**Background**

Builders of distribution boards need a resettable switch for feeders to machines, pumps and sub-boards. It must protect a three-phase cable against overload and short circuit, and also serve as its hand-operated switch. The product is a three-pole moulded case circuit breaker for 75 A. It is a mid-priced product: cost matters, but not ahead of safe breaking. We plan 200,000 a year.

**Goals**

- Carry 75 A at 415 V, 50 Hz, at 40 °C, losing no more than 20 W in all.
- Hold at 1.05 times rated current and trip within two hours at 1.3 times (IEC 60947-2).
- Ride through inrush of 700 A; trip within 0.2 s from 1,250 A.
- Break a fault of 10 kA.
- Open all poles together, even if the handle is held at ON. Closing speed must not depend on the hand.
- Show ON, OFF and tripped by the handle. If a contact has welded, the handle must not stay at OFF by itself.
- Need no more than 50 N at the handle, reset included.
- Last 10,000 operations.
- Allow a trip test from the front, and an auxiliary switch and remote release to be added on site without opening the arc chambers.

**Constraints**

- Footprint 130 x 75 mm, poles at 25 mm, to match the neighbouring breakers.
- Four M4 panel screws on 25 x 111 mm.
- Cable lugs M8, palms up to 17 mm wide, at both ends.
- The board's door has a 25 x 52 mm cut-out for each breaker; its back face is 66 mm from the mounting plate. Nothing may stand more than 95 mm from the plate.
- Between poles: at least 5.5 mm through air and 8 mm over surfaces.
- IP20 from the front.
- Service from -25 to 70 °C; derating above 40 °C is allowed.

The designer's answer:

Positions are (x, z) in mm: x from the middle toward the load end, z from the panel.

### What the brief demands

Three loads govern. 75 A flows for years and sets the copper and the heat. A 10 kA fault lasts milliseconds and sets the arc chamber. The springs must close three poles fast, yet a few newtons must release them.

### 1. One mechanism, in the middle pole

A mechanism for each pole would open each independently. But the steel frame is 23 mm wide: three of them, two 2 mm partitions and two 4.1 mm outer walls make 81 mm, against 75. So one frame stands in the middle pole, and an insulating crossbar moves all three arms.

### 2. One break per pole

A bridge with two breaks would share the arc between two chutes. Each chute zone takes about 26 mm of the 89 mm between the terminal bays. Two leave 37 mm, while mechanism and trip unit need 57. I use one break, with the chute at the line end.

The line strap doubles back under its tip. Its current there runs opposite to the arm's, so the field throws the arm open and drives the arc into eight notched steel plates at 3 mm pitch. A slotted fibre baffle behind them shields the strap and vents gas away from the operator.

### 3. Snap action from a toggle

A handle linked directly to the contacts would close as slowly as the hand. Instead, two springs run from the handle's yoke to the knee of a toggle. When their line passes the upper pivot, the knee snaps straight. This happens about 5° before the ON stop.

Each spring has 1.3 mm wire, 5.3 mm mean diameter and 12 coils, so about 16.3 N/mm. Stretched 4.8 mm at dead centre on the way to OFF, the pair pulls 157 N. Its line passes 7.4 mm from the yoke's pivot and the finger acts at about 53 mm: 157 x 7.4 / 53 = 22 N to OFF. Closing takes about 18 N.

With the middle tip welded the knee cannot pass the yoke's pivot. At OFF the springs still pull the handle back, by an estimated 5 to 10 N at the finger, depending on the play in the pins.

### 4. Trip free, through two latches

The toggle's upper pivot sits on a cradle. Release the cradle and the toggle loses its support, wherever the handle is. A spur on the upper links then strikes a fixed pin and folds the toggle. With the handle held, the tips still part by about 11 mm; at the full opening they stand 12.5 mm apart.

The cradle's nose presses on its latch with up to 69 N. Held directly by the trip bar, at a friction of 0.15, that would need 10 N to release. An intermediate latch, with levers of 2.2 and 8 mm, leaves 19 N on the bar's steel plate and about 3 N of friction.

The bite is 0.95 mm. Latch and trip bar both hang in the frame, so one stamping sets it.

### 5. Two ways to sense current

An electronic trip would need three current transformers, a board and an actuator in the 13 mm beside the load terminals. In a mid-priced breaker I prefer a bimetal that carries the current itself. At 8 x 1.21 mm and 0.12 ohm mm²/m, about 26 mm of it makes 0.32 milliohm, or 1.8 W at 75 A. Its screw crosses 0.3 mm, then turns the trip bar.

For short circuits, a steel channel round the conductor pulls an armature whose finger strikes the same bar. A spring of about 4.1 N on a 6.6 mm lever holds it back.

### 6. Conductors and contact force

Straps are 14 x 1.9 mm copper: 26.6 mm², 2.8 A/mm². The load strap's foot narrows to 19 mm². The arm is 3.04 mm thick; its short neck is only 12 mm², which I accept beside wider copper. As the tips touch, the contact spring gives 12 N at 12.5 mm from the pivot, so 5.9 N at the tip, 25.5 mm away; overtravel raises this to about 8 N. Overtravel of 2.7 mm, or 1.8 with the pins' play, allows for wear. The tips are silver-tin oxide against silver-nickel, since unlike tips resist welding.

### 7. A case that keeps the poles apart

The base is glass polyester, which stands the arc's heat. The cover is flame-retardant PA6-GF30. Its tongues reach 7 mm into the partitions between the arc chambers, and 3.5 mm lips lap the other partitions and the side walls.

Accessories sit in two pockets on top of this cover, under a hinged lid. Fitting them leaves the main cover screwed down; a lever and a plunger, not in the model yet, are to reach the mechanism through 3 mm windows in each pocket's floor.

The screws in the back are live. With bare heads, only unbroken glue under the back sheet would guard them: without it the surface path to the panel would be about 7.5 mm. So their holes are filled with epoxy compound under the sheet. Pan heads, 2.4 mm high in holes 2.6 mm deep, would leave it only 0.2 mm; button heads of 1.65 mm leave 0.95 mm. Every breaker must hold 2 kV between its live metal and conductive foam pressed into the back screws' holes before the sheet goes on. A flat plate would miss an empty hole: it stands 1.55 mm from a bare head, and that much air alone holds 2 kV.

### Making 200,000 a year

- **Base and crossbar:** compression moulded in thermosets, with draft; two side pins core the crossbar's pin holes.
- **Covers, handle, button, blanks, plugs and trip bar:** injection moulded. Of these, only the main cover needs side pins, for hinge and key holes.
- **Straps, frame, yoke, bimetal and magnet:** progressive dies; each bent piece keeps one thickness. The armatures are blanked and bent on a multi-slide.
- **Arms, links, cradle, latch and arc plates:** blanked. Cradle, latch, latch plate and yoke are case hardened for wear.
- **Chute walls, baffles and films:** die cut.
- **Tips:** pressed and sintered as plain prisms.
- **Grooved pins and link rivet:** cold headed. Springs are coiled, and spacers sawn from tube.
- **Bought:** screws, nuts, washers, dowel pins, braid, sleeving and insulating compound.

### Putting it together

1. Braze tips, bimetals and magnets to their conductors and braids to the arms; pin on the armatures.
2. Fit contact springs, arms and links to the crossbar; rivet the upper links to the cradle and pin the knee.
3. Lay crossbar and trip bar in a nest, slide on the frame, then fit cradle pins, latch, yoke, main springs and handle.
4. Drop nuts into the base; screw in the line straps, then each trip unit over its armature spring.
5. Add the trip spring, lower and screw down the greased mechanism, and braze the braids to the bimetals.
6. Fit calibration screws. Fill the back screws' holes flush with compound, let it set, test it at 2 kV and glue on the back sheet. Fit chutes and baffles.
7. Screw on the main cover with its button. Calibrate through the key holes, so that the closed case's tolerances are included, and glue in the plugs.
8. Add blanks, lid, terminal hardware and seal.

### Check against the brief

| Target | Verdict |
|---|---|
| 130 x 75 mm, 25 mm pitch, M4 pattern | Met; drawn to these sizes, screw holes at least 4.7 mm wide |
| M8 lugs, 17 mm wide | Met; the bay narrows to 17.2 mm at the lug |
| Door cut-out, back face at 66 mm | Met; nose 51 x 22.3 mm, the lid's wings stop at 64.6 |
| Depth 95 mm | Met; under 83 over the handle's swing |
| Handle 50 N | Met by calculation, 22 N; reset is estimated at 15 N |
| Poles open together, trip free, closing speed, handle positions | Met by geometry; the yoke leans 26° at ON, 15° tripped and 0.9° at OFF. Speed to be tested; ON and OFF marks must be added to the lid |
| Welded contact | Met by calculation for the middle pole; the handle returns with an estimated 5 to 10 N when let go. For an outer pole, the crossbar's twist has to be worked out |
| 5.5 mm air, 8 mm surface | Not shown yet. Air is 8 mm between 17 mm lugs, but inside it has to be summed; about 8.2 mm over the surface at the trip bar leaves 0.2 mm for tolerances. If they need more, the bar's collars must grow |
| IP20 from the front | Met; tool openings 9 mm wide, against a 12 mm test finger |
| Trip test, accessories | Test met: the button drops the latch plate 1.6 mm, past its 0.95 mm bite. Accessories open: the pockets are drawn, the switch and release must be designed to fit |
| 75 A at 40 °C, 20 W | To be tested; loss estimated at 17 W |
| 1.05 and 1.3 times rated current | To be tested after calibration |
| 700 A hold, 1,250 A trip | To be tested; estimates are 770 A for first lift and 1,110 A for a sure trip |
| 10 kA, 10,000 operations, -25 to 70 °C | To be tested |
| Mid price | Not costed; parts and assembly must be priced before release |

Weak spots; the first could give someone a shock and must be cured before release, the next two stay open, the rest I accept:

- No lug blocks the handle when a contact is welded. A padlock clip could hold it at a false OFF. The crossbar must get a lug that stops the yoke short of OFF while any tip is welded, tested with the handle forced. Until then, safe locking at OFF is missed. The springs pass dead centre with the yoke leaning about 11°, and OFF lies at 0.9°. The lug must catch the yoke between the two, yet drop clear when the crossbar opens by 24°. Its shape, its strength in the less than 2 mm beside the frame, and the crossbar's twist when an outer tip is welded have to be worked out; the model doesn't have the lug.
- The bimetal has no compensation for ambient heat: 10 K moves its screw about 0.19 mm, so hot boards need a derating table, still to be drawn up.
- The magnetic trip has no setting screw and depends on spring tolerance. A force 18% low would lose the 700 A hold, so limits for spring and air gap have to be set.
- The handle is light, especially on reset, and its force depends on greased pivots.
- A worn breaker is replaced whole.

design.py (build123d, millimetres) builds the pieces and their assembly, and ends with product, the parts list, where each made piece names the folder of its shop programs. Its other words: bodies: what moves as one, the first standing still; joins: how the copies of a body hold; joints: a tree, each at 0 in the pose drawn; stops: copies that meet at the end of a range; loops: pins that close a linkage; followers: pushed along until they touch; springs: their two ends; order: each copy with the way it comes from, and how far; show: about six seconds of the product at work; comes_out: pulls right out; along: threaded on before the wire is fixed; pushed: stays until it is moved on; slings: cloth or cord fast to two bodies; in_place: wound, tied or threaded where it sits; yearly: how many are made in a year; spec: the ratings, loads, sizes and flows of such a product; tools: tool points with their payload. Part 1 of 2:

FILE: design.py
"""Three-pole 75 A moulded case circuit breaker on its back, tripped: line end at -x, load end at +x."""
from math import acos, asin, atan2, copysign, cos, degrees, radians, sin, tan

from build123d import *


# Case
LENGTH, WIDTH, PITCH = 130, 75, 25
END = LENGTH / 2
POLES, PARTITIONS = (-PITCH, 0, PITCH), (-PITCH / 2, PITCH / 2)
SEAT, SEAM, TOP, FRONT = 22, 39.5, 56, 60  # heights of terminal seats, base, main cover and lid
FLOOR, CEILING, PARTITION, MIDDLE, CHAMBER_Y = 5, 53.5, 2, 26.8, 33.4
CHAMBER_X, MIDDLE_X, CHAMBER_END, ARC_SLOT = -18, -14, 43.5, (-44, -16, 3)
LIP, LIP_T, LIP_PLAY, LIP_STEP, REBATE_X, REBATE_Y = 3.5, 1.35, 0.15, 27.8, 9.5, 35.1  # the cover laps the base all along the seam
ACCESSORY_Y, ACCESSORY_WINDOWS, KEY_HOLE = 19.5, (3, 21.8), 3
DRAFT, COVER_DRAFT = 0.6, 1
WAIST, END_WIDTH, END_R, CHANNEL, PAD_END, PAD_FOOT = 70.6, 71.6, 2.5, 7.5, 61, 13
BAY, BAY_X, TERMINAL_X, NUT = 17.6, 47, 56.5, 6.5  # bays for cable lugs M8, 17 wide
MOUNT_X, COVER_SCREW_X, COVER_SCREW_Z = 55.5, 47.6, 48.5  # panel screws M4, with heads to 8, on 25 x 111
LID_SCREW_X, LID_SCREW_Z = -35.5, 57.5
RIB_PITCH, RIBS, CLIP_X, NOTCH = 3, 18, 27.3, (-46.5, -32.5, 2.4)
SEAL_X, SEAL = -54.6, (17.6, 69, 0.2)
BLANK, BLANK_FIELD, BLANK_Y, BLANK_Z = 17, 12, 34.6, 43.5
NOSE_X, NOSE, WINGS, SLOT = 25.5, 22, 66.4, (-10, 20, 9)
LID_HINGE, LID_PEG, EAR_R, EAR_Y = Vector(56.5, 52), 3, 4.1, 35.35
BUTTON_X, BUTTON_Y, BUTTON, BUTTON_TOP = 22.3, 7.8, 2.7, 68.8
BUTTON_STOP, BUTTON_STROKE, BUTTON_SLACK, BUTTON_THROAT = 52.5, 2.2, 0.4, 67.6
BACK_SHEET, BACK_RECESS, SCREW_SEAT = (90, 67, 0.5), 0.6, 3.2

# Sheet gauges
THIN, SHEET_T, PLATE_T, STRAP_T, ARM_T, FIBRE_T = 0.91, 1.21, 1.52, 1.9, 3.04, 0.8

# Mechanism: points are (x, z), angles run anticlockwise seen from -y
# The knee passes over the yoke's pivot only once the tips have parted: with a welded tip the springs pull the handle back from OFF
YOKE_AT, CRADLE_AT, CROSSBAR_AT = Vector(8.5, 23), Vector(-6, 33.8), Vector(15, 15)
LATCH_AT, TRIP_BAR_AT, ARMATURE_AT = Vector(26, 42.5), Vector(32, 34.5), Vector(36.6, 26)
HANDLE_TRIPPED, HANDLE_ON, HANDLE_OFF, HANDLE_RESET = 15, 26, 0.9, -1.7  # lean of the yoke
CRADLE_TRIPPED, CRADLE_OVERTRAVEL, CROSSBAR_OPEN, LATCH_OPEN, TRIP_TURN, ARMATURE_TURN = 18.5, 2.9, -24, -38, 13, 8
CRADLE_ARM, CRADLE_BACK, UPPER_LINK, LOWER_LINK, LINK_W, CRANK = 13.2, 51.5, 16, 13.2, 6.1, 13.5
TOGGLE_SHUT = -93  # the upper link's heading on its stop, just past straight
CRADLE_PAD = Vector(7.6, 3.7)  # along and off the cradle's back, where it meets its stop pin
KICK_FROM, KICK_TO = 3.5, -22  # from this turn of the cradle on, its stop pin folds the toggle, to this turn of the crossbar
ANCHOR_R, RESET_PIN, YOKE_R, YOKE_W, YOKE_SPAN, YOKE_TABS, YOKE_PIN_L = 30.4, Vector(6.5, 28.1), 34.6, 6.6, 25.7, 12.4, 26
SKIRT_R, SKIRT_W, SKIRT_TAIL_W, SKIRT_GAP, SKIRT_LAP = 37.5, 19, 12, 0.4, 5
HOOD_R, HOOD_END, WINDOW, GRIP_ANGLE, GRIP_LEAN = 39.2, 18.4, (76, 114.5), 83, -11.5
FRAME_W, FRAME_X, FRAME_TOP, FRAME_SCREWS, TRUNNION_BORE, BEND_R, YOKE_BEND_R = 23, (-7, 17.5), 52, (-2.5, 12), 3.2, 1, 1.85
PIN, PIVOT, GROOVE, GROOVE_W, ARMATURE_PIN, RIVET, RIVET_SHOULDER, PLAY, GRIP = 2.5, 3, 2.5, 1.3, 2, 2, 2.8, 0.1, 0.03
CROSSBAR_D, BLOCK_W, BLOCK_LOW, BLOCK_BACK, HEEL_X, TRIP_BAR_D = 10, 14, -6.3, 8, 6.5, 5
UPPER_Y, LOWER_Y, SPRING_Y, MAIN_WIRE, SPACER_D, SPACER_L = 1.35, 2.35, 6.3, 1.3, 4, 9
LATCH_STOP_R, LATCH_STOP_LEAN, LATCH_TAIL, LATCH_FLANK, LATCH_COIL, LATCH_WIRE = 6.6, 12, Vector(-1, -8.5), -12, 2.4, 0.4
LATCH_LEGS, LATCH_TURNS, LATCH_COIL_Y = (7.8, 5.6, 2.8), 14, (-8.9, -1.3)

# Current path, trip elements and arc chutes
STRAP_W, STRAP_LEG_X, LINE_SCREW_X, LOAD_SCREW_X, LUG_HOLE, M3, COLLAR = 14, 43, -33, 34, 8.4, 3, 1.3
CONTACT_X, LOOP_X, RUNNER_X, TIP_T = -24, -19, -31, 1.5
WIPE, ARM_LIFT = 6, 24  # 2.7 of overtravel at the tip (1.8 with the pins' play); a short circuit blows it 8 further open
CALIBRATION_D, CALIBRATION_COLLAR, FINGER_GAP, TRIP_STOP_X = 2.5, 1, 0.8, 22.9
BIMETAL_X, BIMETAL_W, BIMETAL_R, FOOT_X, FOOT_W, CALIBRATION_Z, CALIBRATION_GAP = 39.5, 8, 1.3, 30, 10, 42.5, 0.3
MAGNET_W, ARMATURE_W, TIGHT_R, ARMATURE_X, ARMATURE_SPRING_X, FINGER_X = 12.2, 15.8, 0.8, 35, 30, 37.8
TAIL_SPRING, TAIL_SEAT, TAIL_TOP, POCKET_Z, PADDLE = 12.5, 6.9, 12, -5.1, 2
ARMATURE_EARS, ARMATURE_POST, TRIP_POST, TRIP_SPRING_X, TRIP_SPRING_Y, PEG = (21.8, 18.3), 15, 24, 25.5, -7.7, 5.5
CHUTE_X, CHUTE_Z, CHUTE_L, CHUTE_H, CHUTE_W = -31, 9.3, 20.2, 30, 14.8
ARC_PLATES, ARC_PITCH, TAB_X, TAB_W, BAFFLE_X, BAFFLE_W, BRAID_T, SLEEVE_T = 8, 3, 5.5, 2.85, -42.4, 18.7, 2.5, 0.35

CUT, KEEP = Mode.SUBTRACT, Mode.INTERSECT
UP = (Align.CENTER, Align.CENTER, Align.MIN)
DOWN = (Align.CENTER, Align.CENTER, Align.MAX)


def turned(point, angle):
    return Vector(point).rotate(Axis.Z, angle)


def polar(radius, angle):
    return turned((radius, 0), angle)


def heading(start, end):
    return degrees(atan2((end - start).Y, (end - start).X))


def elbow(start, first, end, second):
    """Where two links of these lengths meet, to the left of the line from start to end."""
    span = (end - start).length
    return start + polar(first, heading(start, end) + degrees(acos((first**2 + span**2 - second**2) / (2 * first * span))))


def xyz(point, y=0):
    return [point.X, y, point.Y]


def place(point, angle=0, y=0):
    return Pos(*xyz(point, y)) * Rot(0, -angle, 0)


def pair(value):
    return (-value, value)


def grid(xs, ys):
    return [(x, y) for x in xs for y in ys]


# Places that follow from the sizes
TOP_PIVOT = polar(CRADLE_ARM, CRADLE_BACK)
TOP_AT = CRADLE_AT + turned(TOP_PIVOT, CRADLE_TRIPPED)
ARM_AT = CROSSBAR_AT - polar(CRANK, CROSSBAR_OPEN)
KNEE_AT = elbow(TOP_AT, UPPER_LINK, ARM_AT, LOWER_LINK)
KNEE_SHUT = TOP_PIVOT + polar(UPPER_LINK, TOGGLE_SHUT)
ANCHOR_AT = YOKE_AT + polar(ANCHOR_R, 90 + HANDLE_TRIPPED)
RESET_AT = YOKE_AT + turned(RESET_PIN, HANDLE_TRIPPED)
RESET_END = YOKE_AT + turned(RESET_PIN, HANDLE_RESET)
TRUNNION = TRUNNION_BORE + PLATE_T
JOURNAL_Y, OUTER_Y = (MIDDLE + PARTITION) / 2, MIDDLE / 2 + PARTITION
HOOK = polar((GROOVE + MAIN_WIRE) / 2, heading(KNEE_AT, ANCHOR_AT))
CRADLE_STOP_AT = CRADLE_AT + turned(CRADLE_PAD + Vector(0, PIN / 2), CRADLE_BACK + CRADLE_TRIPPED)
LATCH_STOP_AT = LATCH_AT + polar(LATCH_STOP_R, 90 + LATCH_STOP_LEAN)
FRAME_PINS = (CRADLE_AT, CRADLE_STOP_AT, LATCH_AT, LATCH_STOP_AT)
LATCH_LINE = heading(CRADLE_AT, LATCH_AT)
LATCH_LEG_LEAN = LATCH_STOP_LEAN + degrees(asin((LATCH_COIL - (PIN + LATCH_WIRE) / 2) / LATCH_STOP_R))
CROSSBAR_HEEL = CROSSBAR_AT + turned((BLOCK_BACK, BLOCK_LOW), CROSSBAR_OPEN)
STRAP_TOP, LOOP_TOP = SEAT + STRAP_T, FLOOR + 4 * STRAP_T
TIP_SEAT = turned(Vector(CONTACT_X + CRANK, LOOP_TOP + 2 * TIP_T) - CROSSBAR_AT, WIPE)
TRIP_STOP_AT = TRIP_BAR_AT + turned((TRIP_STOP_X - TRIP_BAR_AT.X - 0.5, -1), TRIP_TURN)
ARMATURE_SPRING_Y = (ARMATURE_W - PLATE_T) / 2
BACK_SCREWS = grid((LINE_SCREW_X, LOAD_SCREW_X), POLES) + grid(FRAME_SCREWS, [0])

# Coil springs: wire, outside, active coils, free length, fitted length
MAIN_SPRING = (MAIN_WIRE, 6.6, 12, 23.7, (ANCHOR_AT - KNEE_AT + 2 * HOOK).length)
CONTACT_SPRING = (0.75, 7, 4.5, 16.1, TAIL_SEAT - POCKET_Z)
ARMATURE_SPRING = (0.4, 3.3, 10, 14.8, ARMATURE_AT.Y - ARMATURE_POST)  # it holds at 10 x 75 A; the latch is free by 15 x
TRIP_SPRING = (0.3, 3.2, 11, 12.3, TRIP_BAR_AT.Y - 1 - TRIP_POST)


def channel(width, thickness, web, tips):
    """Middle line of a U whose web's outer face lies at web."""
    half, middle = (width - thickness) / 2, web + copysign(thickness / 2, tips - web)
    return [(-half, tips), (-half, middle), (half, middle), (half, tips)]


# Middle lines of the bent pieces
LEG_X, FOOT_Z, PALM_Z = STRAP_LEG_X + STRAP_T / 2, FLOOR + STRAP_T / 2, SEAT + STRAP_T / 2
LOAD_PATH = [(END - 1, PALM_Z), (LEG_X, PALM_Z), (LEG_X, FOOT_Z), (FOOT_X, FOOT_Z)]
LINE_PATH = [(1 - END, PALM_Z), (-LEG_X, PALM_Z), (-LEG_X, FOOT_Z), (LOOP_X, FOOT_Z)]
BIMETAL_ROOT = Vector(BIMETAL_X + SHEET_T / 2, FLOOR + STRAP_T + SHEET_T / 2)
BIMETAL_PATH = [(BIMETAL_ROOT.X, CALIBRATION_Z + 4), (BIMETAL_ROOT.X, BIMETAL_ROOT.Y), (FOOT_X, BIMETAL_ROOT.Y)]
FRAME_PATH = channel(FRAME_W, PLATE_T, FLOOR, FRAME_TOP + 1)
YOKE_PATH = channel(YOKE_SPAN, SHEET_T, YOKE_R, -3)
MAGNET_PATH = channel(MAGNET_W, PLATE_T, STRAP_LEG_X, 33)
ARMATURE_PATH = channel(ARMATURE_W, PLATE_T, ARMATURE_X, 39.7)
BRAID_START, BRAID_DROP = (ARM_AT + turned((x, TAIL_TOP + BRAID_T / 2), CROSSBAR_OPEN) for x in (9.5, 19.3))
BRAID_RISE, BRAID_LANDING = Vector(ARMATURE_X - 2.8, 28.3), Vector(BIMETAL_X - BRAID_T / 2, 31.6)
BRAID_LOOP = [(BRAID_DROP.X, 17), (BRAID_RISE.X, 17), BRAID_RISE]


def prism(x0, x1, width, z0, z1, ys=(0,), mode=Mode.ADD, r=0, draft=DRAFT):
    """Drafted blocks or pockets, one at each y: to size at z0, narrower toward z1."""
    way = copysign(1, z1 - z0)
    with BuildSketch(Plane((0, 0, z0), (1, 0, 0), (0, 0, way))) as plan:
        with Locations([((x0 + x1) / 2, way * y) for y in ys]):
            RectangleRounded(abs(x1 - x0), width, r) if r else Rectangle(abs(x1 - x0), width)
    return extrude(plan.sketch, abs(z1 - z0), taper=draft, mode=mode)


def sides(x0, x1, y0, y1, z0, z1, mode=Mode.ADD, r=0):
    """A drafted block or pocket from y0 to y1, and its mirror image."""
    prism(x0, x1, y1 - y0, z0, z1, pair((y0 + y1) / 2), mode, r)


def boss(d, z0, z1, points=((0, 0),), mode=Mode.ADD, draft=DRAFT):
    """Drafted bosses or cored holes: to size at z0, narrower toward z1."""
    way = copysign(1, z1 - z0)
    with BuildSketch(Plane((0, 0, z0), (1, 0, 0), (0, 0, way))) as plan:
        with Locations([(x, way * y) for x, y in points]):
            Circle(d / 2)
    return extrude(plan.sketch, abs(z1 - z0), taper=draft, mode=mode)


def across(d, length, points=((0, 0),), ys=(0,), mode=Mode.ADD):
    """Shafts or bores along y."""
    with BuildPart(mode=Mode.PRIVATE) as rounds:
        with Locations([tuple(xyz(Vector(p), y)) for p in points for y in ys]):
            Cylinder(d / 2, length, rotation=(90, 0, 0))
    add(rounds.part, mode=mode)


def outline(*corners, r=0, mode=Mode.ADD):
    """A polygon with rounded corners, for a sketch."""
    with BuildSketch(mode=Mode.PRIVATE) as polygon:
        Polygon(*corners, align=None)
        if r:
            fillet(polygon.vertices(), r)
    add(polygon.sketch, mode=mode)


def bent(plane, path, thickness, radius):
    """Section of sheet bent along a middle line, with this inside radius."""
    with BuildSketch(plane) as section:
        with BuildLine():
            FilletPolyline(*path, radius=radius + thickness / 2)
        trace(line_width=thickness)
    return section.sketch


def make_base():
    back = END - SEAM * tan(radians(DRAFT))
    with BuildPart() as base:
        prism(-END, END, WAIST, SEAM, 0)
        prism(-END, -CHANNEL, WIDTH, SEAM, 0, r=0.8)
        prism(CHANNEL, PAD_END, WIDTH, SEAM, PAD_FOOT)
        prism(PAD_END - 1, END, END_WIDTH, SEAM, PAD_FOOT)
        with BuildSketch(Plane.XZ):  # the ends are rounded at the back
            outline((-back, 0), (back, 0), (2 * END - back, 2 * SEAM), (back - 2 * END, 2 * SEAM), r=END_R)
        extrude(amount=WIDTH, both=True, mode=KEEP)
        prism(*NOTCH, SEAM, SEAM - 2, pair(WIDTH / 2), CUT)  # prising notches
        for s in (-1, 1):  # terminal bays, with the nut housings under them and grooves for phase barriers
            prism(s * 44.5, s * (END + 5), BAY, SEAM, SEAT, POLES, CUT)
            prism(s * 49, s * (END + 5), 16, 0, SEAT - 2.5, POLES, CUT)
            prism(s * 48, s * (END - 0.3), BAY, SEAT - 2, SEAT - NUT - 2, POLES)
            boss(11.6, SEAT - NUT - 1, 8.5, grid([s * TERMINAL_X], POLES))
            boss(11, SEAT - NUT - 1, 0, grid([s * MOUNT_X], PARTITIONS))  # round feet at the panel screws
            prism(s * (END - 3.2), s * (END + 5), 3.4, 0, SEAM, PARTITIONS, CUT, r=1.5)
            # Traps for square nuts M8, which bear on the thick side walls and clear the end wall
            prism(s * (TERMINAL_X - 6.7), s * (TERMINAL_X + 6.9), 13.3, SEAT, SEAT - NUT - 0.1, POLES, CUT)
        boss(8.8, SEAT - NUT, 10, grid(pair(TERMINAL_X), POLES), CUT)
        # Pole chambers, strap trenches, seats for chutes and baffles, slots and rebates for the cover's lips
        prism(MIDDLE_X, CHAMBER_END, MIDDLE, SEAM, FLOOR, mode=CUT, r=1)
        sides(CHAMBER_X, CHAMBER_END, OUTER_Y, CHAMBER_Y, SEAM, FLOOR, CUT, r=1)
        sides(REBATE_X, CHAMBER_END, PITCH, REBATE_Y, SEAM, ARMATURE_POST, CUT)
        sides(BAFFLE_X, -REBATE_X, PITCH, REBATE_Y, SEAM, SEAM - LIP - 0.3, CUT)
        prism(-BAY_X - 0.2, BAY_X + 0.2, 15.5, SEAM, FLOOR, POLES, CUT)
        prism(BAFFLE_X, CHUTE_X + CHUTE_L / 2 + 0.45, 18, SEAM, CHUTE_Z, POLES, CUT)
        prism(BAFFLE_X - 0.75, BAFFLE_X + 0.85, BAFFLE_W + 0.9, SEAM, CHUTE_Z, POLES, CUT)
        prism(*ARC_SLOT, SEAM, 12, PARTITIONS, CUT, r=1)
        # Stops, spring posts, ribs that locate the frame and the trip units, journal slots
        prism(FRAME_X[1] + 0.1, CROSSBAR_HEEL.X + 2, 8, FLOOR, CROSSBAR_HEEL.Y, POLES)
        prism(FRAME_X[0] - 3, FRAME_X[0] - 0.1, 8, FLOOR, FLOOR + PLATE_T)
        sides(*FRAME_X, FRAME_W / 2 + 0.15, JOURNAL_Y, FLOOR, 9)
        prism(STRAP_LEG_X + STRAP_T, BAY_X + 0.5, 3, FLOOR, 19, POLES)
        posts = [y + ARMATURE_SPRING_Y + 0.6 for y in POLES]
        prism(ARMATURE_SPRING_X, ARMATURE_X + 0.05, 5.1, FLOOR, 11, posts)
        prism(ARMATURE_SPRING_X - 2.2, ARMATURE_SPRING_X + 2.2, 5.1, FLOOR, ARMATURE_POST, posts)
        boss(2.2, ARMATURE_POST, ARMATURE_POST + PEG, grid([ARMATURE_SPRING_X], [y + ARMATURE_SPRING_Y for y in POLES]), draft=3)
        prism(TRIP_STOP_X - 0.3, TRIP_STOP_X + 2.7, 6.4, FLOOR, TRIP_POST, [10.5])
        prism(TRIP_STOP_X, TRIP_STOP_X + 2.4, 2.1, TRIP_POST, TRIP_STOP_AT.Y, [8.6])
        prism(TRIP_SPRING_X - 2, TRIP_SPRING_X + 2, 8, FLOOR, TRIP_POST, [TRIP_SPRING_Y - 2])
        boss(2.3, TRIP_POST, TRIP_POST + PEG, [(TRIP_SPRING_X, TRIP_SPRING_Y)], draft=3)
        for at, d in ((CROSSBAR_AT, CROSSBAR_D + 0.25), (TRIP_BAR_AT, TRIP_BAR_D + 0.6)):
            half = d / 2 + (SEAM - at.Y) * sin(radians(DRAFT)) + 0.02
            prism(at.X - half, at.X + half, 3.2, SEAM, at.Y, pair(JOURNAL_Y), CUT)
            across(d, 3, [at], pair(JOURNAL_Y), CUT)
        boss(5.6, 0, SEAM, grid(pair(MOUNT_X), PARTITIONS), CUT)
        boss(2.55, SEAM, SEAM - 12, grid(pair(COVER_SCREW_X), PARTITIONS), CUT, draft=0)  # pilots for thread-cutting screws
        # Screws from the back lie sunk under an insulating sheet
        Box(BACK_SHEET[0] + 0.6, BACK_SHEET[1] + 0.6, BACK_RECESS, align=UP, mode=CUT)
        boss(6.4, 0, SCREW_SEAT, BACK_SCREWS, CUT)
        boss(3.5, SCREW_SEAT, FLOOR, BACK_SCREWS, CUT)
    return base.part


def vault(radius, foot, *plans):
    """A round roof about the yoke's pivot, over plans (x0, x1, width)"""
    with BuildPart() as roof:
        for plan in plans:
            prism(*plan, foot, 70)
        across(2 * radius, WIDTH, [YOKE_AT], mode=KEEP)
    return roof.part


def mechanism_room():
    """The room under the cover for mechanism, yoke and handle skirt"""
    with BuildPart() as room:
        add(vault(SKIRT_R + SKIRT_GAP, CEILING - 1, (MIDDLE_X + 0.3, HOOD_END, MIDDLE - 0.3), (0, 40, SKIRT_TAIL_W + 0.7)))
        prism(MIDDLE_X, LIP_STEP, MIDDLE, SEAM, CEILING)
        prism(0, CHAMBER_END, MIDDLE - 2 * (LIP_PLAY + LIP_T), SEAM, CEILING, r=0.6)
        prism(-23.5, 0, SKIRT_W + 1.6, SEAM, CEILING, r=1)
        prism(BUTTON_X - 3.1, BUTTON_X + 3, 7.4, CEILING + 0.5, BUTTON_STOP, [10.1], CUT)  # button guide
    return room.part


def handle_window():
    """The opening in the cover's hood through which the handle swings."""
    with BuildPart() as window:
        with BuildSketch(Plane.XZ):
            outline(YOKE_AT, *[YOKE_AT + polar(HOOD_R + 5, edge) for edge in WINDOW])
        extrude(amount=SLOT[2] / 2 - 0.15, both=True)
    return window.part


def cover_bays(mode):
    """The terminal bays under the cover; they step in where the partitions carry the screw holes."""
    for s, back in ((-1, BAY_X - 1.2), (1, BAY_X)):
        for width, top, ys in ((BAY, 46, POLES), (BAY - 2.8, CEILING, [0]), (BAY - 1.4, CEILING, pair(PITCH + 0.7))):
            prism(s * back, s * (END + 5), width, SEAM, top, ys, mode, draft=COVER_DRAFT)


def key_holes():
    """The ways for the key that sets the calibration screws once the case is shut"""
    with BuildPart() as holes:
        with BuildSketch(Plane.YZ.offset(STRAP_LEG_X)):
            with Locations(grid(POLES, [CALIBRATION_Z])):
                Circle(KEY_HOLE / 2)
        extrude(amount=50)
    return holes.part


def make_main_cover():
    ribs = [s * (CHANNEL + 2 + RIB_PITCH * i) for s in (-1, 1) for i in range(RIBS)]
    lip_x, lip_y, waist_y = REBATE_X + LIP_PLAY, REBATE_Y - LIP_PLAY, CHAMBER_Y - LIP_PLAY
    with BuildPart() as cover:
        prism(-END, -CHANNEL, WIDTH, SEAM, TOP, r=0.8, draft=COVER_DRAFT)
        prism(CHANNEL, PAD_END, WIDTH, SEAM, TOP, draft=COVER_DRAFT)
        with BuildSketch(Plane.XY.offset(SEAM)) as grooves:
            with Locations(grid(ribs[:-1], [WIDTH / 2])):
                Polygon((-0.7, 0.1), (0, -0.4), (0.7, 0.1), align=None)
        flutes = extrude(grooves.sketch, 17, dir=(0, -sin(radians(COVER_DRAFT)), cos(radians(COVER_DRAFT))), mode=CUT)
        mirror(flutes, Plane.XZ, mode=CUT)
        with BuildSketch(Plane.XZ) as ears:  # room for the lid's ears
            outline((30.5, TOP + 0.8), (39.9, 47.6), (55.5, 47.6), (PAD_END, 44.5), (PAD_END, TOP + 0.8))
        extrude(ears.sketch, WIDTH, both=True, mode=CUT)
        for x in pair(CLIP_X):  # notches for clip-on accessories
            prism(x - 1.8, x + 1.8, 3.4, TOP, TOP - 5.2, pair(WIDTH / 2), CUT)
        prism(-END, END, WAIST, SEAM, TOP, draft=COVER_DRAFT)
        prism(PAD_END - 1, END, END_WIDTH, SEAM, 44.5, draft=COVER_DRAFT)
        with BuildSketch(Plane.XZ) as ends:
            with Locations((0, SEAM)):
                Trapezoid(LENGTH, TOP - SEAM, 90 - COVER_DRAFT, align=(Align.CENTER, Align.MIN))
            fillet(ends.vertices().group_by(Axis.Y)[-1], 1.5)
        extrude(ends.sketch, WIDTH, both=True, mode=KEEP)
        cover_bays(CUT)
        for s in (-1, 1):  # tool openings, grooves for phase barriers
            prism(s * (TERMINAL_X - 3.2), s * (END + 10), 9, TOP, CEILING - 1, POLES, CUT, r=4.4)
            prism(s * (TERMINAL_X - 4.6), s * (END + 10), 11.8, TOP, TOP - 0.8, POLES, CUT, r=5.8, draft=10)
            prism(s * (END - 3.2), s * (END + 5), 2.9, TOP, SEAM, PARTITIONS, CUT, r=1.3)
        # Hood over the yoke and the handle's skirt
        add(vault(HOOD_R, TOP - 1, (-20, HOOD_END + 1.5, MIDDLE + 2.8), (0, 40, SKIRT_W + 2.4)))
        add(mechanism_room(), mode=CUT)
        add(handle_window(), mode=CUT)
        prism(BUTTON_X - 1.55, BUTTON_X + 1.55, 3.1, FRONT + 1, BUTTON_STOP, [BUTTON_Y], CUT)
        # Rooms over the chutes and trip elements, accessory pockets
        prism(BAFFLE_X + 0.6, -26.5, 20.6, SEAM, CEILING, mode=CUT, r=1)
        sides(BAFFLE_X + 0.6, -26.5, 14.7, CHAMBER_Y, SEAM, CEILING, CUT, r=1)
        sides(LIP_STEP + 0.4, CHAMBER_END, OUTER_Y, lip_y - LIP_T, SEAM, CEILING, CUT, r=1)
        sides(-24, 25.5, 16, 33, TOP, SEAM + 2.5, CUT, r=1)
        sides(-24, MIDDLE_X - 2.5, 13, PITCH, TOP, SEAM + 2.5, CUT, r=1)
        for x in ACCESSORY_WINDOWS:  # a switch's lever reaches the crossbar, a release's plunger the trip bar
            prism(x - 1.5, x + 1.5, 3, SEAM + 2.5, SEAM, pair(ACCESSORY_Y), CUT)
        prism(-CHANNEL + 0.5, CHANNEL - 0.5, 8, TOP, BLANK_Z, pair(BLANK_Y), CUT)
        prism(-BLANK / 2 - 0.25, BLANK / 2 + 0.25, 1.45, TOP, BLANK_Z, pair(BLANK_Y), CUT)
        boss(6.6, CEILING + 0.5, 45.5, grid([LID_SCREW_X], PARTITIONS))
        boss(2.4, TOP, 47.3, grid([LID_SCREW_X], PARTITIONS), CUT)
        # Tongues between the arc chambers, lips along partitions and outer walls
        prism(ARC_SLOT[0] + 0.3, ARC_SLOT[1] - 0.3, ARC_SLOT[2] - 2 * LIP_PLAY, SEAM, SEAM - 2 * LIP, PARTITIONS, r=1)
        sides(CHAMBER_X + 0.8, LIP_STEP + 0.4, OUTER_Y + LIP_PLAY, OUTER_Y + LIP_PLAY + LIP_T, SEAM, SEAM - LIP)
        sides(LIP_STEP, CHAMBER_END - 0.8, MIDDLE / 2 - LIP_PLAY - LIP_T, MIDDLE / 2 - LIP_PLAY, SEAM, SEAM - LIP)
        sides(*pair(lip_x + LIP_T), waist_y - LIP_T, waist_y, SEAM, SEAM - LIP)
        for s, end in ((-1, BAFFLE_X + 0.8), (1, CHAMBER_END - 0.3)):
            sides(s * lip_x, end, lip_y - LIP_T, lip_y, SEAM, SEAM - LIP)
            sides(s * lip_x, s * (lip_x + LIP_T), waist_y - LIP_T, lip_y, SEAM, SEAM - LIP)
        # Tongues that close the journal slots; barriers, and legs beside the vents, that hold the terminals on their seats
        for at, d, gap, side in ((CROSSBAR_AT, CROSSBAR_D, 0.15, 0.5), (TRIP_BAR_AT, TRIP_BAR_D + 0.3, 0, -0.5)):
            half = d / 2 + (SEAM - at.Y) * sin(radians(DRAFT))
            prism(at.X - half, at.X + half, PARTITION, SEAM, at.Y + d / 2 + gap, pair(JOURNAL_Y))
            prism(at.X - half, at.X + half, PARTITION + 1, SEAM, SEAM - LIP, pair(JOURNAL_Y + side))
        across(TRIP_BAR_D + 0.6, 6, [TRIP_BAR_AT], pair(JOURNAL_Y), CUT)
        prism(BAY_X - 2.3, BAY_X, BAY - 2 * LIP_PLAY, SEAM, STRAP_TOP, POLES)
        prism(-BAY_X - 0.2, 2.4 - BAY_X, 3.5, CEILING + 0.5, STRAP_TOP, [y + edge for y in POLES for edge in pair(STRAP_W / 2)])
        for x, head, shank in ((MOUNT_X, 8.4, 5), (COVER_SCREW_X, 5.9, 3.5)):
            boss(head, TOP, COVER_SCREW_Z, grid(pair(x), PARTITIONS), CUT)
            boss(shank, COVER_SCREW_Z, SEAM, grid(pair(x), PARTITIONS), CUT)
        add(key_holes(), mode=CUT)
        across(LID_PEG + 0.25, 3, [LID_HINGE], pair(WAIST / 2 - 1), CUT)  # hinge holes
    return cover.part


def lid_room():
    """The hollow under deck, wings and nose"""
    with BuildPart() as room:
        with BuildSketch(Plane.XZ):
            outline((-25, 57), (-25, 61.3), (-11, 62.7), (19, 62.7), (25, 61), (25, 57))
        extrude(amount=WINGS / 2, both=True)
        with BuildPart():
            with BuildSketch(Plane.XZ):
                outline((-25, 57), (-25, 66.2), (-9, 68.6), (9, 68.6), (25, 66.4), (25, 57))
            extrude(amount=NOSE / 2, both=True)
            prism(-30, 30, NOSE - 3.1, 57, 70, mode=KEEP)
        prism(1.5 - NOSE_X, NOSE_X - 1.5, WINGS - 3.6, 57, 70, mode=KEEP)
        prism(SLOT[0] - 1.4, SLOT[1] + 1.4, SLOT[2] + 2.6, 70, FRONT - 1.8, mode=CUT)  # collar round the slot, down to the hood
        prism(BUTTON_X - 5.6, NOSE_X, 6, 70, 63.5, [BUTTON_Y], CUT)  # collar round the button, flared to swing over it
        for z, back, width in ((BUTTON_THROAT, 2.4, 3.2), (60.5, 5.4, 3.5)):
            with BuildSketch(Plane.XY.offset(z)):
                with Locations((BUTTON_X - back, BUTTON_Y)):
                    Rectangle(back + width / 2 - 0.05, width, align=(Align.MIN, Align.CENTER))
        loft()
        add(vault(HOOD_R + 0.3, TOP, (SLOT[0] - 2, 40, SKIRT_W + 3.2)))
        with BuildSketch(Plane.XZ):
            outline((-43.3, TOP), (-41.7, FRONT - 1.8), (41.7, FRONT - 1.8), (43.8, TOP))
        extrude(amount=EAR_Y - 0.1, both=True)
        boss(8.6, FRONT, TOP, grid([LID_SCREW_X], PARTITIONS), CUT)
    return room.part


def make_accessory_cover():
    with BuildPart() as lid:
        with BuildSketch(Plane.XZ):
            outline((-45.5, TOP), (31.7, TOP), (40, LID_HINGE.Y - EAR_R), LID_HINGE - Vector(0, EAR_R), LID_HINGE + Vector(0, EAR_R),
                    (46.3, LID_HINGE.Y + EAR_R), (46, TOP + 0.8), (42.5, FRONT), (-42.5, FRONT), (-45.5, TOP + 1))
            with Locations(LID_HINGE):
                Circle(EAR_R)
        extrude(amount=WIDTH / 2, both=True)
        prism(-END, END, WIDTH, SEAM, 70, mode=KEEP, draft=COVER_DRAFT)
        prism(20, END, 2 * EAR_Y, 47, TOP, mode=CUT)
        prism(46.1, END, 2 * EAR_Y, 47, FRONT, mode=CUT)
        with BuildPart():  # wings, with a sunk field for the rating
            with BuildSketch(Plane.XZ):
                with BuildLine():
                    Polyline((-11.3, 64.6), (-11.2, 64.2), (19.9, 64.2), (20, 64.5), (26, 62.7), (26, 59), (-26, 59), (-26, 62.9))
                    RadiusArc((-26, 62.9), (-11.3, 64.6), 120)
                make_face()
            extrude(amount=WIDTH / 2, both=True)
            prism(-NOSE_X, NOSE_X, WINGS, FRONT - 1, 66, mode=KEEP, r=0.6, draft=COVER_DRAFT)
        with BuildPart():  # crowned nose
            with BuildSketch(Plane.XZ):
                with BuildLine():
                    Polyline((26, 68.1), (26, 59), (-26, 59), (-26, 68.1))
                    ThreePointArc((-26, 68.1), (0, 70.9), (26, 68.1))
                make_face()
                outline((-22.2, 68.4), (-11.2, 69.9), (-11, 72), (-22.6, 72), mode=CUT)
            extrude(amount=NOSE, both=True)
            prism(-NOSE_X, NOSE_X, NOSE + 0.3, FRONT - 1, 72, mode=KEEP, r=0.6, draft=COVER_DRAFT)
        add(lid_room(), mode=CUT)
        prism(*SLOT, 71, TOP, mode=CUT, r=0.8)
        prism(BUTTON_X - 2.4, BUTTON_X + 1.55, 3.2, BUTTON_THROAT, 71, [BUTTON_Y], CUT, draft=-DRAFT)
        boss(6.4, FRONT, LID_SCREW_Z, grid([LID_SCREW_X], PARTITIONS), CUT)
        boss(3.4, LID_SCREW_Z, TOP, grid([LID_SCREW_X], PARTITIONS), CUT)
        boss(6.6, FRONT, TOP - 1, grid([COVER_SCREW_X - 0.6], PARTITIONS), CUT)
        across(LID_PEG, 1.6, [LID_HINGE], pair(EAR_Y - 0.25))  # hinge pegs
    return lid.part


def make_side_blank():
    height = TOP - BLANK_Z - 0.1
    with BuildPart() as blank:
        Box(BLANK, 1, height, align=UP)
        with BuildSketch(Plane.YZ):  # raised field, ramped at the top
            outline((0, 0), (0, height), (-0.5, height), (-1.1, height - 2.5), (-1.1, 0))
        extrude(amount=BLANK_FIELD / 2, both=True)
    return blank.part


def make_handle():
    first, last = WINDOW[0] - HANDLE_ON - SKIRT_LAP, WINDOW[1] - HANDLE_RESET + SKIRT_LAP
    grip, saddle = Plane(place(polar(SKIRT_R, GRIP_ANGLE), GRIP_LEAN) * Rot(90, 0, 0)), YOKE_TABS / 2 + 1.9
    with BuildPart() as handle:
        with BuildSketch(Plane.XZ):  # the skirt laps the window in every position
            Circle(SKIRT_R)
            Circle(SKIRT_R - 1.4, mode=CUT)
            outline((0, 0), polar(60, first), polar(60, last), mode=KEEP)
        extrude(amount=SKIRT_W / 2, taper=DRAFT)
        with BuildSketch(Plane.XZ):  # the saddle keeps 8 of creepage from the live yoke to the window
            with Locations((0, YOKE_R + 0.6)):
                Rectangle(2 * saddle, 7)
            Circle(SKIRT_R - 0.3, mode=KEEP)
        extrude(amount=SKIRT_W / 2, taper=DRAFT)
        with BuildSketch(Plane.XZ.offset(SKIRT_TAIL_W / 2)):  # its narrow tail passes the button
            with Locations((saddle - 0.2, 0)):
                Rectangle(SKIRT_R, SKIRT_R, align=Align.MIN)
        extrude(amount=SKIRT_W / 2, taper=-DRAFT, mode=CUT)
        with BuildSketch(grip):
            outline((-3, -2), (3, -2), (3, 10), (1.6, 22.1), (-1.6, 22.1), (-3, 10), r=0.7)
        extrude(amount=4, taper=DRAFT)
        with BuildSketch(grip.offset(1)):  # recess for a padlock clip
            outline((-1.6, 3), (1.6, 3), (1.6, 10), (0.6, 20.5), (-0.6, 20.5), (-1.6, 10), r=0.5)
        extrude(amount=3, taper=-DRAFT, mode=CUT)
        with BuildSketch(Plane.XZ):  # T-slot for the yoke's web
            with Locations((0, YOKE_R - SHEET_T / 2 - 0.03)):
                Rectangle(YOKE_TABS + 0.1, SHEET_T + 0.06)
            with Locations((0, YOKE_R - 2.5)):
                Rectangle(YOKE_W + 1.4, 3)
        extrude(amount=SKIRT_W / 2, taper=-DRAFT, mode=CUT)
        mirror(about=Plane.XZ)
    return handle.part


def make_trip_button():
    foot, lug = TRIP_BAR_AT.Y + 1, BUTTON_STOP - BUTTON_SLACK
    left, right = pair(BUTTON / 2)
    with BuildPart() as button:
        with BuildSketch(Plane.XZ):  # it stands on the trip bar; the shoulder keeps it under the cover
            outline((-0.5, foot), (0.5, foot), (0.5, lug - 1), (right, lug + 0.5), (right, BUTTON_TOP), (left, BUTTON_TOP),
                    (left, lug), (-2.6, lug), (-2.6, foot + 5), r=0.2)
        extrude(amount=BUTTON / 2, both=True)
    return button.part


def make_back_sheet():
    with BuildPart() as sheet:
        with BuildSketch():
            RectangleRounded(*BACK_SHEET[:2], 2)
        extrude(amount=-BACK_SHEET[2])
    return sheet.part


def make_terminal_seal():  # peel-off film over the line end's tool openings
    with BuildPart() as seal:
        with BuildSketch():
            RectangleRounded(*SEAL[:2], 2)
        extrude(amount=SEAL[2])
    return seal.part


def make_calibration_plug():  # seals a key hole once the trip is set
    with BuildPart() as plug:
        Cylinder((KEY_HOLE - 0.06) / 2, 2.8, align=DOWN)
        chamfer(plug.edges().sort_by(Axis.Z)[0], 0.4)
        boss(KEY_HOLE + 1.6, 0, 0.9, draft=5)
    return plug.part


def make_vent_baffle():  # the chute's back wall: it shields the line strap and vents above it
    with BuildPart() as baffle:
        with BuildSketch():
            RectangleRounded(CHUTE_H, BAFFLE_W, 0.5)
            with Locations((-4.2, 0), (-10.4, 0)):
                SlotOverall(12.4, 3, rotation=90, mode=CUT)
        extrude(amount=FIBRE_T / 2, both=True)
    return baffle.part


def collars(thickness, xs):
    """Drawn collars tapped M3, in sheet that lies on the floor"""
    boss(M3 + thickness, FLOOR, FLOOR + thickness + COLLAR, grid(xs, [0]), draft=0)
    boss(M3, FLOOR, FLOOR + thickness + COLLAR, grid(xs, [0]), CUT, draft=0)


def make_line_strap():
    with BuildPart() as strap:
        extrude(bent(Plane.XZ, LINE_PATH, STRAP_T, STRAP_T), STRAP_W / 2, both=True)
        with BuildSketch(Plane.XZ):  # the loop back under the contact ends as the arc runner
            with Locations((LOOP_X, FLOOR + 2 * STRAP_T)):
                Circle(2 * STRAP_T)
                Circle(STRAP_T, mode=CUT)
                Rectangle(10, 10, align=(Align.MAX, Align.CENTER), mode=CUT)
            with Locations((LOOP_X, LOOP_TOP)):
                Rectangle(LOOP_X - RUNNER_X, STRAP_T, align=Align.MAX)
        extrude(amount=STRAP_W / 2, both=True)
        boss(LUG_HOLE, SEAT, STRAP_TOP, [(-TERMINAL_X, 0)], CUT, draft=0)  # lug M8
        collars(STRAP_T, [LINE_SCREW_X])
    return strap.part


def make_load_strap():
    with BuildPart() as strap:
        extrude(bent(Plane.XZ, LOAD_PATH, STRAP_T, STRAP_T), STRAP_W / 2, both=True)
        prism(FOOT_X - 3, BIMETAL_X - 1, 6, FLOOR, FLOOR + STRAP_T, pair(FOOT_W / 2 + 3), CUT, r=1.5, draft=0)
        boss(LUG_HOLE, SEAT, STRAP_TOP, [(TERMINAL_X, 0)], CUT, draft=0)  # lug M8
        collars(STRAP_T, [LOAD_SCREW_X])
    return strap.part


def contact_tip(length, width):
    with BuildPart() as tip:
        with BuildSketch():
            RectangleRounded(length, width, 0.5)
        extrude(amount=TIP_T)
    return tip.part


def make_fixed_tip():
    return contact_tip(7.5, 5)


def make_moving_tip():
    return contact_tip(6, 3.6)


def make_moving_arm():  # its heel bears on the crossbar while the contacts are open, its tail when it is blown open
    nib = [(TAIL_SPRING + x, TAIL_SEAT + z) for x, z in ((-3.8, -1.3), (-3.8, 0), (-2.4, 0), (-1.9, -1.5), (1.9, -1.5), (2.4, 0))]
    tail = [(TAIL_SEAT / tan(radians(ARM_LIFT)), TAIL_SEAT), polar(20.4, ARM_LIFT), (16.8, TAIL_TOP), (8.6, TAIL_TOP)]
    with BuildPart() as arm:
        with BuildSketch(Plane.XZ):
            outline(TIP_SEAT - polar(3.6, WIPE), TIP_SEAT + polar(4, WIPE), (-19, -1.4), (-8, -3.4), (-3, -5), (HEEL_X, -5), (HEEL_X, -3),
                    (5.4, 0), (6, 3.2), *nib, *tail, (5.2, 9), (-4.5, 2.7), (-13, 3.8), (-20, 5.2),
                    TIP_SEAT + Vector(-4.6, 6), TIP_SEAT + Vector(-4.6, 2), r=0.4)
            Circle((PIVOT + PLAY) / 2, mode=CUT)
        extrude(amount=ARM_T / 2, both=True)
    return arm.part


def make_braid():
    path = [BRAID_START, BRAID_DROP, *BRAID_LOOP, BRAID_LANDING, (BRAID_LANDING.X, 39)]
    with BuildPart() as braid:
        extrude(bent(Plane.XZ, path, BRAID_T, 1.5), BIMETAL_W / 2, both=True)
    return braid.part


def make_braid_sleeve():  # keeps the braid from shunting the bimetal through the magnet's steel
    path = [(BRAID_DROP.X, 21), *BRAID_LOOP, BRAID_RISE + (BRAID_LANDING - BRAID_RISE) * 0.75]
    with BuildPart() as sleeve:
        extrude(bent(Plane.XZ, path, BRAID_T + 2 * SLEEVE_T, 1.5 - SLEEVE_T), BIMETAL_W / 2 + SLEEVE_T, both=True)
        add(make_braid(), mode=CUT)
    return sleeve.part


def make_crossbar():
    pocket, width = TAIL_SPRING - CRANK, CONTACT_SPRING[1] + 0.8
    neck, inner, outer = CROSSBAR_D / 2, BLOCK_W / 2, PITCH - BLOCK_W / 2
    with BuildPart() as crossbar:
        with BuildSketch():  # journals, with collars that cover their slots
            outline((0, inner - 0.7), (neck, inner - 0.5), (neck, OUTER_Y + 0.5), (neck + 1.3, OUTER_Y + 0.6), (neck + 1.3, outer + 0.3), (0, outer + 0.5))
            mirror(about=Plane.XZ)
        revolve(axis=Axis.Y)
        prism(-CRANK - 4, BLOCK_BACK, BLOCK_W, 0, BLOCK_LOW, POLES)
        prism(-CRANK - 4, 5.6, BLOCK_W, 0, 1.6, POLES)
        prism(-CRANK - 4, -CRANK + 4, BLOCK_W, 0, 4, POLES)
        prism(-CRANK - 5, HEEL_X - CRANK + 0.08, ARM_T + 0.5, 4, BLOCK_LOW, POLES, CUT)
        prism(-CRANK - 5, BLOCK_BACK, ARM_T + 0.5, 4, 0, POLES, CUT)
        prism(-CRANK - 5, -CRANK + 4.8, 2 * LOWER_Y + THIN + 0.4, 4, BLOCK_LOW, mode=CUT)
        boss(width, 2, POCKET_Z, grid([pocket], POLES), CUT, draft=2)
        prism(pocket - width / 2 - 0.1, pocket + width / 2 + 1.3, width + 0.2, 2, POCKET_Z + 1.5, POLES, CUT, r=3)  # the spring leans as the arm lifts
        across(PIVOT + PLAY, WIDTH, [(-CRANK, 0)], mode=CUT)
    return crossbar.part


def make_frame():  # the notch on top stops the yoke's pins both ways; the jaws carry the trip bar, so one piece sets the latch's bite
    reset = [RESET_END + turned((PIVOT / 2, z), heading(YOKE_AT, RESET_END) - 90) for z in (1.6, -2.4)]
    on = [YOKE_AT + turned((-PIVOT / 2, ANCHOR_R + z), HANDLE_ON) for z in (-3.6, 1.2)]
    left, right = FRAME_X
    with BuildPart() as frame:
        extrude(bent(Plane.YZ, FRAME_PATH, PLATE_T, BEND_R), 40, both=True)
        with BuildSketch(Plane.XZ):
            outline((left, 0), (right, 0), (right, 23), (27, 28.5), (38.6, 28.5), (38.6, 34), (34.2, 34), (34.2, 40), (29.6, 42),
                    (29.6, FRAME_TOP), *reset, *on, (-11.2, 46), (-11.2, 31), (left, 24), r=0.8)
            for at, d in ((CROSSBAR_AT, CROSSBAR_D + 0.8), (TRIP_BAR_AT, TRIP_BAR_D + PLAY)):
                with Locations(at + Vector(5, 0)):
                    SlotCenterToCenter(10, d, mode=CUT)
            with Locations(FRAME_PINS):
                Circle((PIN - GRIP) / 2, mode=CUT)
        extrude(amount=FRAME_W, both=True, mode=KEEP)
        collars(PLATE_T, FRAME_SCREWS)
        across(TRUNNION, COLLAR, [YOKE_AT], pair((FRAME_W + COLLAR) / 2))  # drawn trunnions for the yoke
        across(TRUNNION_BORE, WIDTH, [YOKE_AT], mode=CUT)
    return frame.part


def make_yoke():  # its forked legs straddle the frame and rock on the trunnions
    half, fork, seat = YOKE_W / 2, TRUNNION / 2 + 2, TRUNNION + PLAY
    lobe = [RESET_PIN + Vector(p) for p in ((3.3, -2), (3.3, 0.9), (1.2, 3.2), (half - RESET_PIN.X, 3.2))]
    with BuildPart() as yoke:
        extrude(bent(Plane.YZ, YOKE_PATH, SHEET_T, YOKE_BEND_R), YOKE_TABS, both=True)
        with BuildSketch(Plane.XZ):
            outline((-fork, -2), (fork, -2), (fork, 16), *lobe, (half, YOKE_R + 2), (-half, YOKE_R + 2), (-half, 20), r=0.6)
            with Locations((0, -2)):
                SlotCenterToCenter(4, seat, rotation=90, mode=CUT)
            with Locations((0, ANCHOR_R), RESET_PIN):
                Circle((PIVOT + PLAY) / 2, mode=CUT)
        extrude(amount=FRAME_W, both=True, mode=KEEP)
        prism(*pair(YOKE_TABS / 2), SKIRT_W - 4, YOKE_R - SHEET_T, YOKE_R, r=0.6, draft=0)  # two tabs carry the handle
    return yoke.part


def make_cradle():  # with knee stop, latching nose and the horn on which the reset pin rolls
    stop = KNEE_SHUT.X - PIVOT / 2
    nose = [LATCH_AT - CRADLE_AT + turned(p, LATCH_LINE) for p in ((-9.3, -1.3), (-3.3, -1), (-3.3, 1.9), (-5.8, 0.55), (-9.3, 3))]
    first, last = turned(RESET_AT - CRADLE_AT, -CRADLE_TRIPPED), turned(RESET_END - CRADLE_AT, CRADLE_OVERTRAVEL)
    horn = [at + turned(p, heading(first, last)) for at, p in ((last, (0.2, -3.8)), (last, (1.3, -PIVOT / 2)), (first, (-2, -PIVOT / 2)))]
    back = [turned(p, CRADLE_BACK) for p in ((CRADLE_ARM, 2.9), CRADLE_PAD + Vector(2, 0), CRADLE_PAD - Vector(2, 0), (0, 2.9))]
    with BuildPart() as cradle:
        with BuildSketch(Plane.XZ):
            outline((0, -2.5), (stop - 1.4, KNEE_SHUT.Y - 1), (stop, KNEE_SHUT.Y - 1), (stop, 2), (11, 5), *nose, (23, 12), *horn, *back, r=0.4)
            with Locations((0, 0), TOP_PIVOT):
                Circle(3)
            with Locations(TOP_PIVOT):
                Circle((RIVET_SHOULDER + PLAY) / 2, mode=CUT)
            Circle((PIN + PLAY) / 2, mode=CUT)
        extrude(amount=PLATE_T / 2, both=True)
    return cradle.part


def make_upper_link():  # on a trip its spur strikes the cradle's stop pin, which folds the toggle even if the handle is held
    kicked = elbow(TOP_AT, UPPER_LINK, CROSSBAR_AT - polar(CRANK, KICK_TO), LOWER_LINK)
    first = turned(turned(CRADLE_STOP_AT - CRADLE_AT, -KICK_FROM) - TOP_PIVOT, -TOGGLE_SHUT)
    last = turned(CRADLE_STOP_AT - TOP_AT, -heading(TOP_AT, kicked))
    spur = [at + turned(p, heading(last, first)) for at, p in ((last, (-2, PIN / 2)), (first, (1.2, PIN / 2)), (first, (1.2, 3.6)))]
    with BuildPart() as link:
        with BuildSketch(Plane.XZ):
            with Locations((UPPER_LINK / 2, 0)):
                SlotCenterToCenter(UPPER_LINK, LINK_W)
            outline((0, 0), *spur, (9, 0), r=0.6)
            Circle((RIVET + PLAY / 2) / 2, mode=CUT)
            with Locations((UPPER_LINK, 0)):
                Circle((PIVOT + PLAY) / 2, mode=CUT)
        extrude(amount=THIN / 2, both=True)
    return link.part


def make_lower_link():
    with BuildPart() as link:
        with BuildSketch(Plane.XZ):
            with Locations((LOWER_LINK / 2, 0)):
                SlotCenterToCenter(LOWER_LINK, LINK_W)
            with Locations((0, 0), (LOWER_LINK, 0)):
                Circle((PIVOT + PLAY) / 2, mode=CUT)
        extrude(amount=THIN / 2, both=True)
    return link.part


def make_link_pin(riveted=True):  # its shoulder keeps the upper links clear of the cradle
    head, height = (1.5 * RIVET, 0.5) if riveted else (RIVET, 1.1)
    with BuildPart() as pin:
        Cylinder(RIVET_SHOULDER / 2, 2 * UPPER_Y - THIN)
        Cylinder(RIVET / 2, 2 * UPPER_Y + THIN)
        with Locations([(0, 0, z) for z in pair(UPPER_Y + (THIN + height) / 2)]):
            Cylinder(head / 2, height)
    return pin.part


def make_latch():  # the cradle's nose enters its mouth and turns it until the tail drops behind the latch plate
    back = [turned(p, LATCH_STOP_LEAN - LATCH_OPEN) for p in ((2.5, 1), (1.6, 4.4), (-PIN / 2, 5.1), (-PIN / 2, 7.3), (-3, 7.3))]
    mouth = [turned(p, LATCH_LINE) for p in ((-4.8, 1.2), (-2.5, 2.25), (-1.5, -1.7), (-4.3, -1.8), (-4.4, -3.6))]
    flank = [turned((LATCH_COIL - LATCH_WIRE / 2, z), LATCH_FLANK) for z in (-8, 0)]
    with BuildPart() as latch:
        with BuildSketch(Plane.XZ):
            outline(*back, *mouth, LATCH_TAIL + Vector(0, 2.3), LATCH_TAIL, *flank, r=0.3)
            Circle(2.9)
            Circle((PIN + PLAY) / 2, mode=CUT)
        extrude(amount=PLATE_T / 2, both=True)
    return latch.part

def make_latch_spring():  # torsion spring that holds the latch open
    (fixed, moving, crank), (outer, inner), leave = LATCH_LEGS, LATCH_COIL_Y, LATCH_FLANK + LATCH_OPEN
    corner = turned((LATCH_COIL, -moving), leave)
    with BuildPart() as spring:
        across(2 * LATCH_COIL + LATCH_WIRE + 0.04, inner - outer + LATCH_WIRE + 0.04, ys=[(inner + outer) / 2])
        across(2 * LATCH_COIL - LATCH_WIRE - 0.04, FRAME_W, mode=CUT)
        with Locations(place(polar(LATCH_COIL, LATCH_LEG_LEAN), LATCH_LEG_LEAN, outer)):
            Cylinder(LATCH_WIRE / 2, fixed, align=UP)
        with BuildLine() as leg:
            FilletPolyline(*map(tuple, (xyz(polar(LATCH_COIL, leave), inner), xyz(corner, inner), xyz(corner, inner + crank))), radius=0.7)
        with BuildSketch(Plane(leg.wire() @ 0, z_dir=leg.wire() % 0)):
            Circle(LATCH_WIRE / 2)
        sweep(path=leg.wire())
    return spring.part


def make_latch_plate():  # the secondary latch, moulded into the trip bar
    edge = (LATCH_AT + LATCH_TAIL - TRIP_BAR_AT).X
    with BuildPart() as plate:
        with BuildSketch():
            outline((edge - 2, -3.5), (2, -3.5), (2, 3.5), (edge - 2, 3.5), r=0.6)
            outline((edge, -1.6), (edge + 4, -1.6), (edge + 4, 1.6), (edge, 1.6), r=0.4, mode=CUT)
            with Locations((-0.4, 0)):
                Circle(1, mode=CUT)
        extrude(amount=THIN / 2, both=True)
    return plate.part


def make_trip_bar():
    spring_x = TRIP_SPRING_X - TRIP_BAR_AT.X
    with BuildPart() as bar:
        across(TRIP_BAR_D, 6.4, ys=pair(12.7))
        across(TRIP_BAR_D + 2, 1.2, ys=pair(OUTER_Y + 0.85))
        prism(-2, PADDLE + 0.02, 65.4, -1.5, 1.5)
        prism(-2.6, 3.1, 10, -1.7, 1.7)
        prism(-0.4, PADDLE + 0.02, 10.2, -1.5, CALIBRATION_Z - TRIP_BAR_AT.Y + 2, [y - 2.6 for y in POLES])
        # Arms for the button, for releases in the accessory pockets and for the spring; feet that rest on the frame's jaws
        prism(BUTTON_X - TRIP_BAR_AT.X - 1.5, 0, BUTTON, -1, 1, [BUTTON_Y, *pair(ACCESSORY_Y)])
        prism(spring_x - 2, 0, 3.2, -1, 1, [TRIP_SPRING_Y])
        prism(0, 6.2, 2.2, 0, -1.5, pair((FRAME_W - PLATE_T) / 2))
        prism(4.2, 6.2, 2.2, 0, -(TRIP_BAR_D + PLAY) / 2, pair((FRAME_W - PLATE_T) / 2))
        boss(2.2, -1, -2.8, [(spring_x, TRIP_SPRING_Y)], draft=5)
        add(make_latch_plate(), mode=CUT)
    return bar.part


def make_bimetal():  # copper-cored, 0.12 ohm mm2/m: 1.8 W at 75 A, 170 K in a 10 kA break; it bows 0.019 mm/K at the screw
    with BuildPart() as bimetal:
        extrude(bent(Plane.XZ, BIMETAL_PATH, SHEET_T, BIMETAL_R), BIMETAL_W / 2, both=True)
        boss(M3 + STRAP_T + 0.2, FLOOR, FLOOR + 4, [(LOAD_SCREW_X, 0)], CUT, draft=0)  # over the strap's collar
        with Locations(place(Vector(BIMETAL_X + SHEET_T, CALIBRATION_Z), -90)):  # collar tapped M2.5
            Cylinder((CALIBRATION_D + SHEET_T) / 2, CALIBRATION_COLLAR, align=UP)
            Cylinder(CALIBRATION_D / 2, 4, mode=CUT)
    return bimetal.part


def make_magnet_yoke():  # its pole faces stop the armature
    pole = [ARMATURE_AT + turned((ARMATURE_X + PLATE_T - ARMATURE_AT.X + relief, z), ARMATURE_TURN)
            for relief, z in ((0.3, -2.8), (0.3, -8), (0, -9), (0, -17.2))]
    with BuildPart() as magnet:
        extrude(bent(Plane.YX, MAGNET_PATH, PLATE_T, TIGHT_R), 30, both=True)
        with BuildSketch(Plane.XZ):
            outline(*pole, (45, pole[-1].Y), (45, 22.4), (39.4, 22.4), (39.4, 28.7), (33.9, 28.7), (33.9, pole[0].Y), r=0.4)
            with Locations(ARMATURE_AT):
                Circle((ARMATURE_PIN - GRIP) / 2, mode=CUT)
        extrude(amount=MAGNET_W, both=True, mode=KEEP)
    return magnet.part
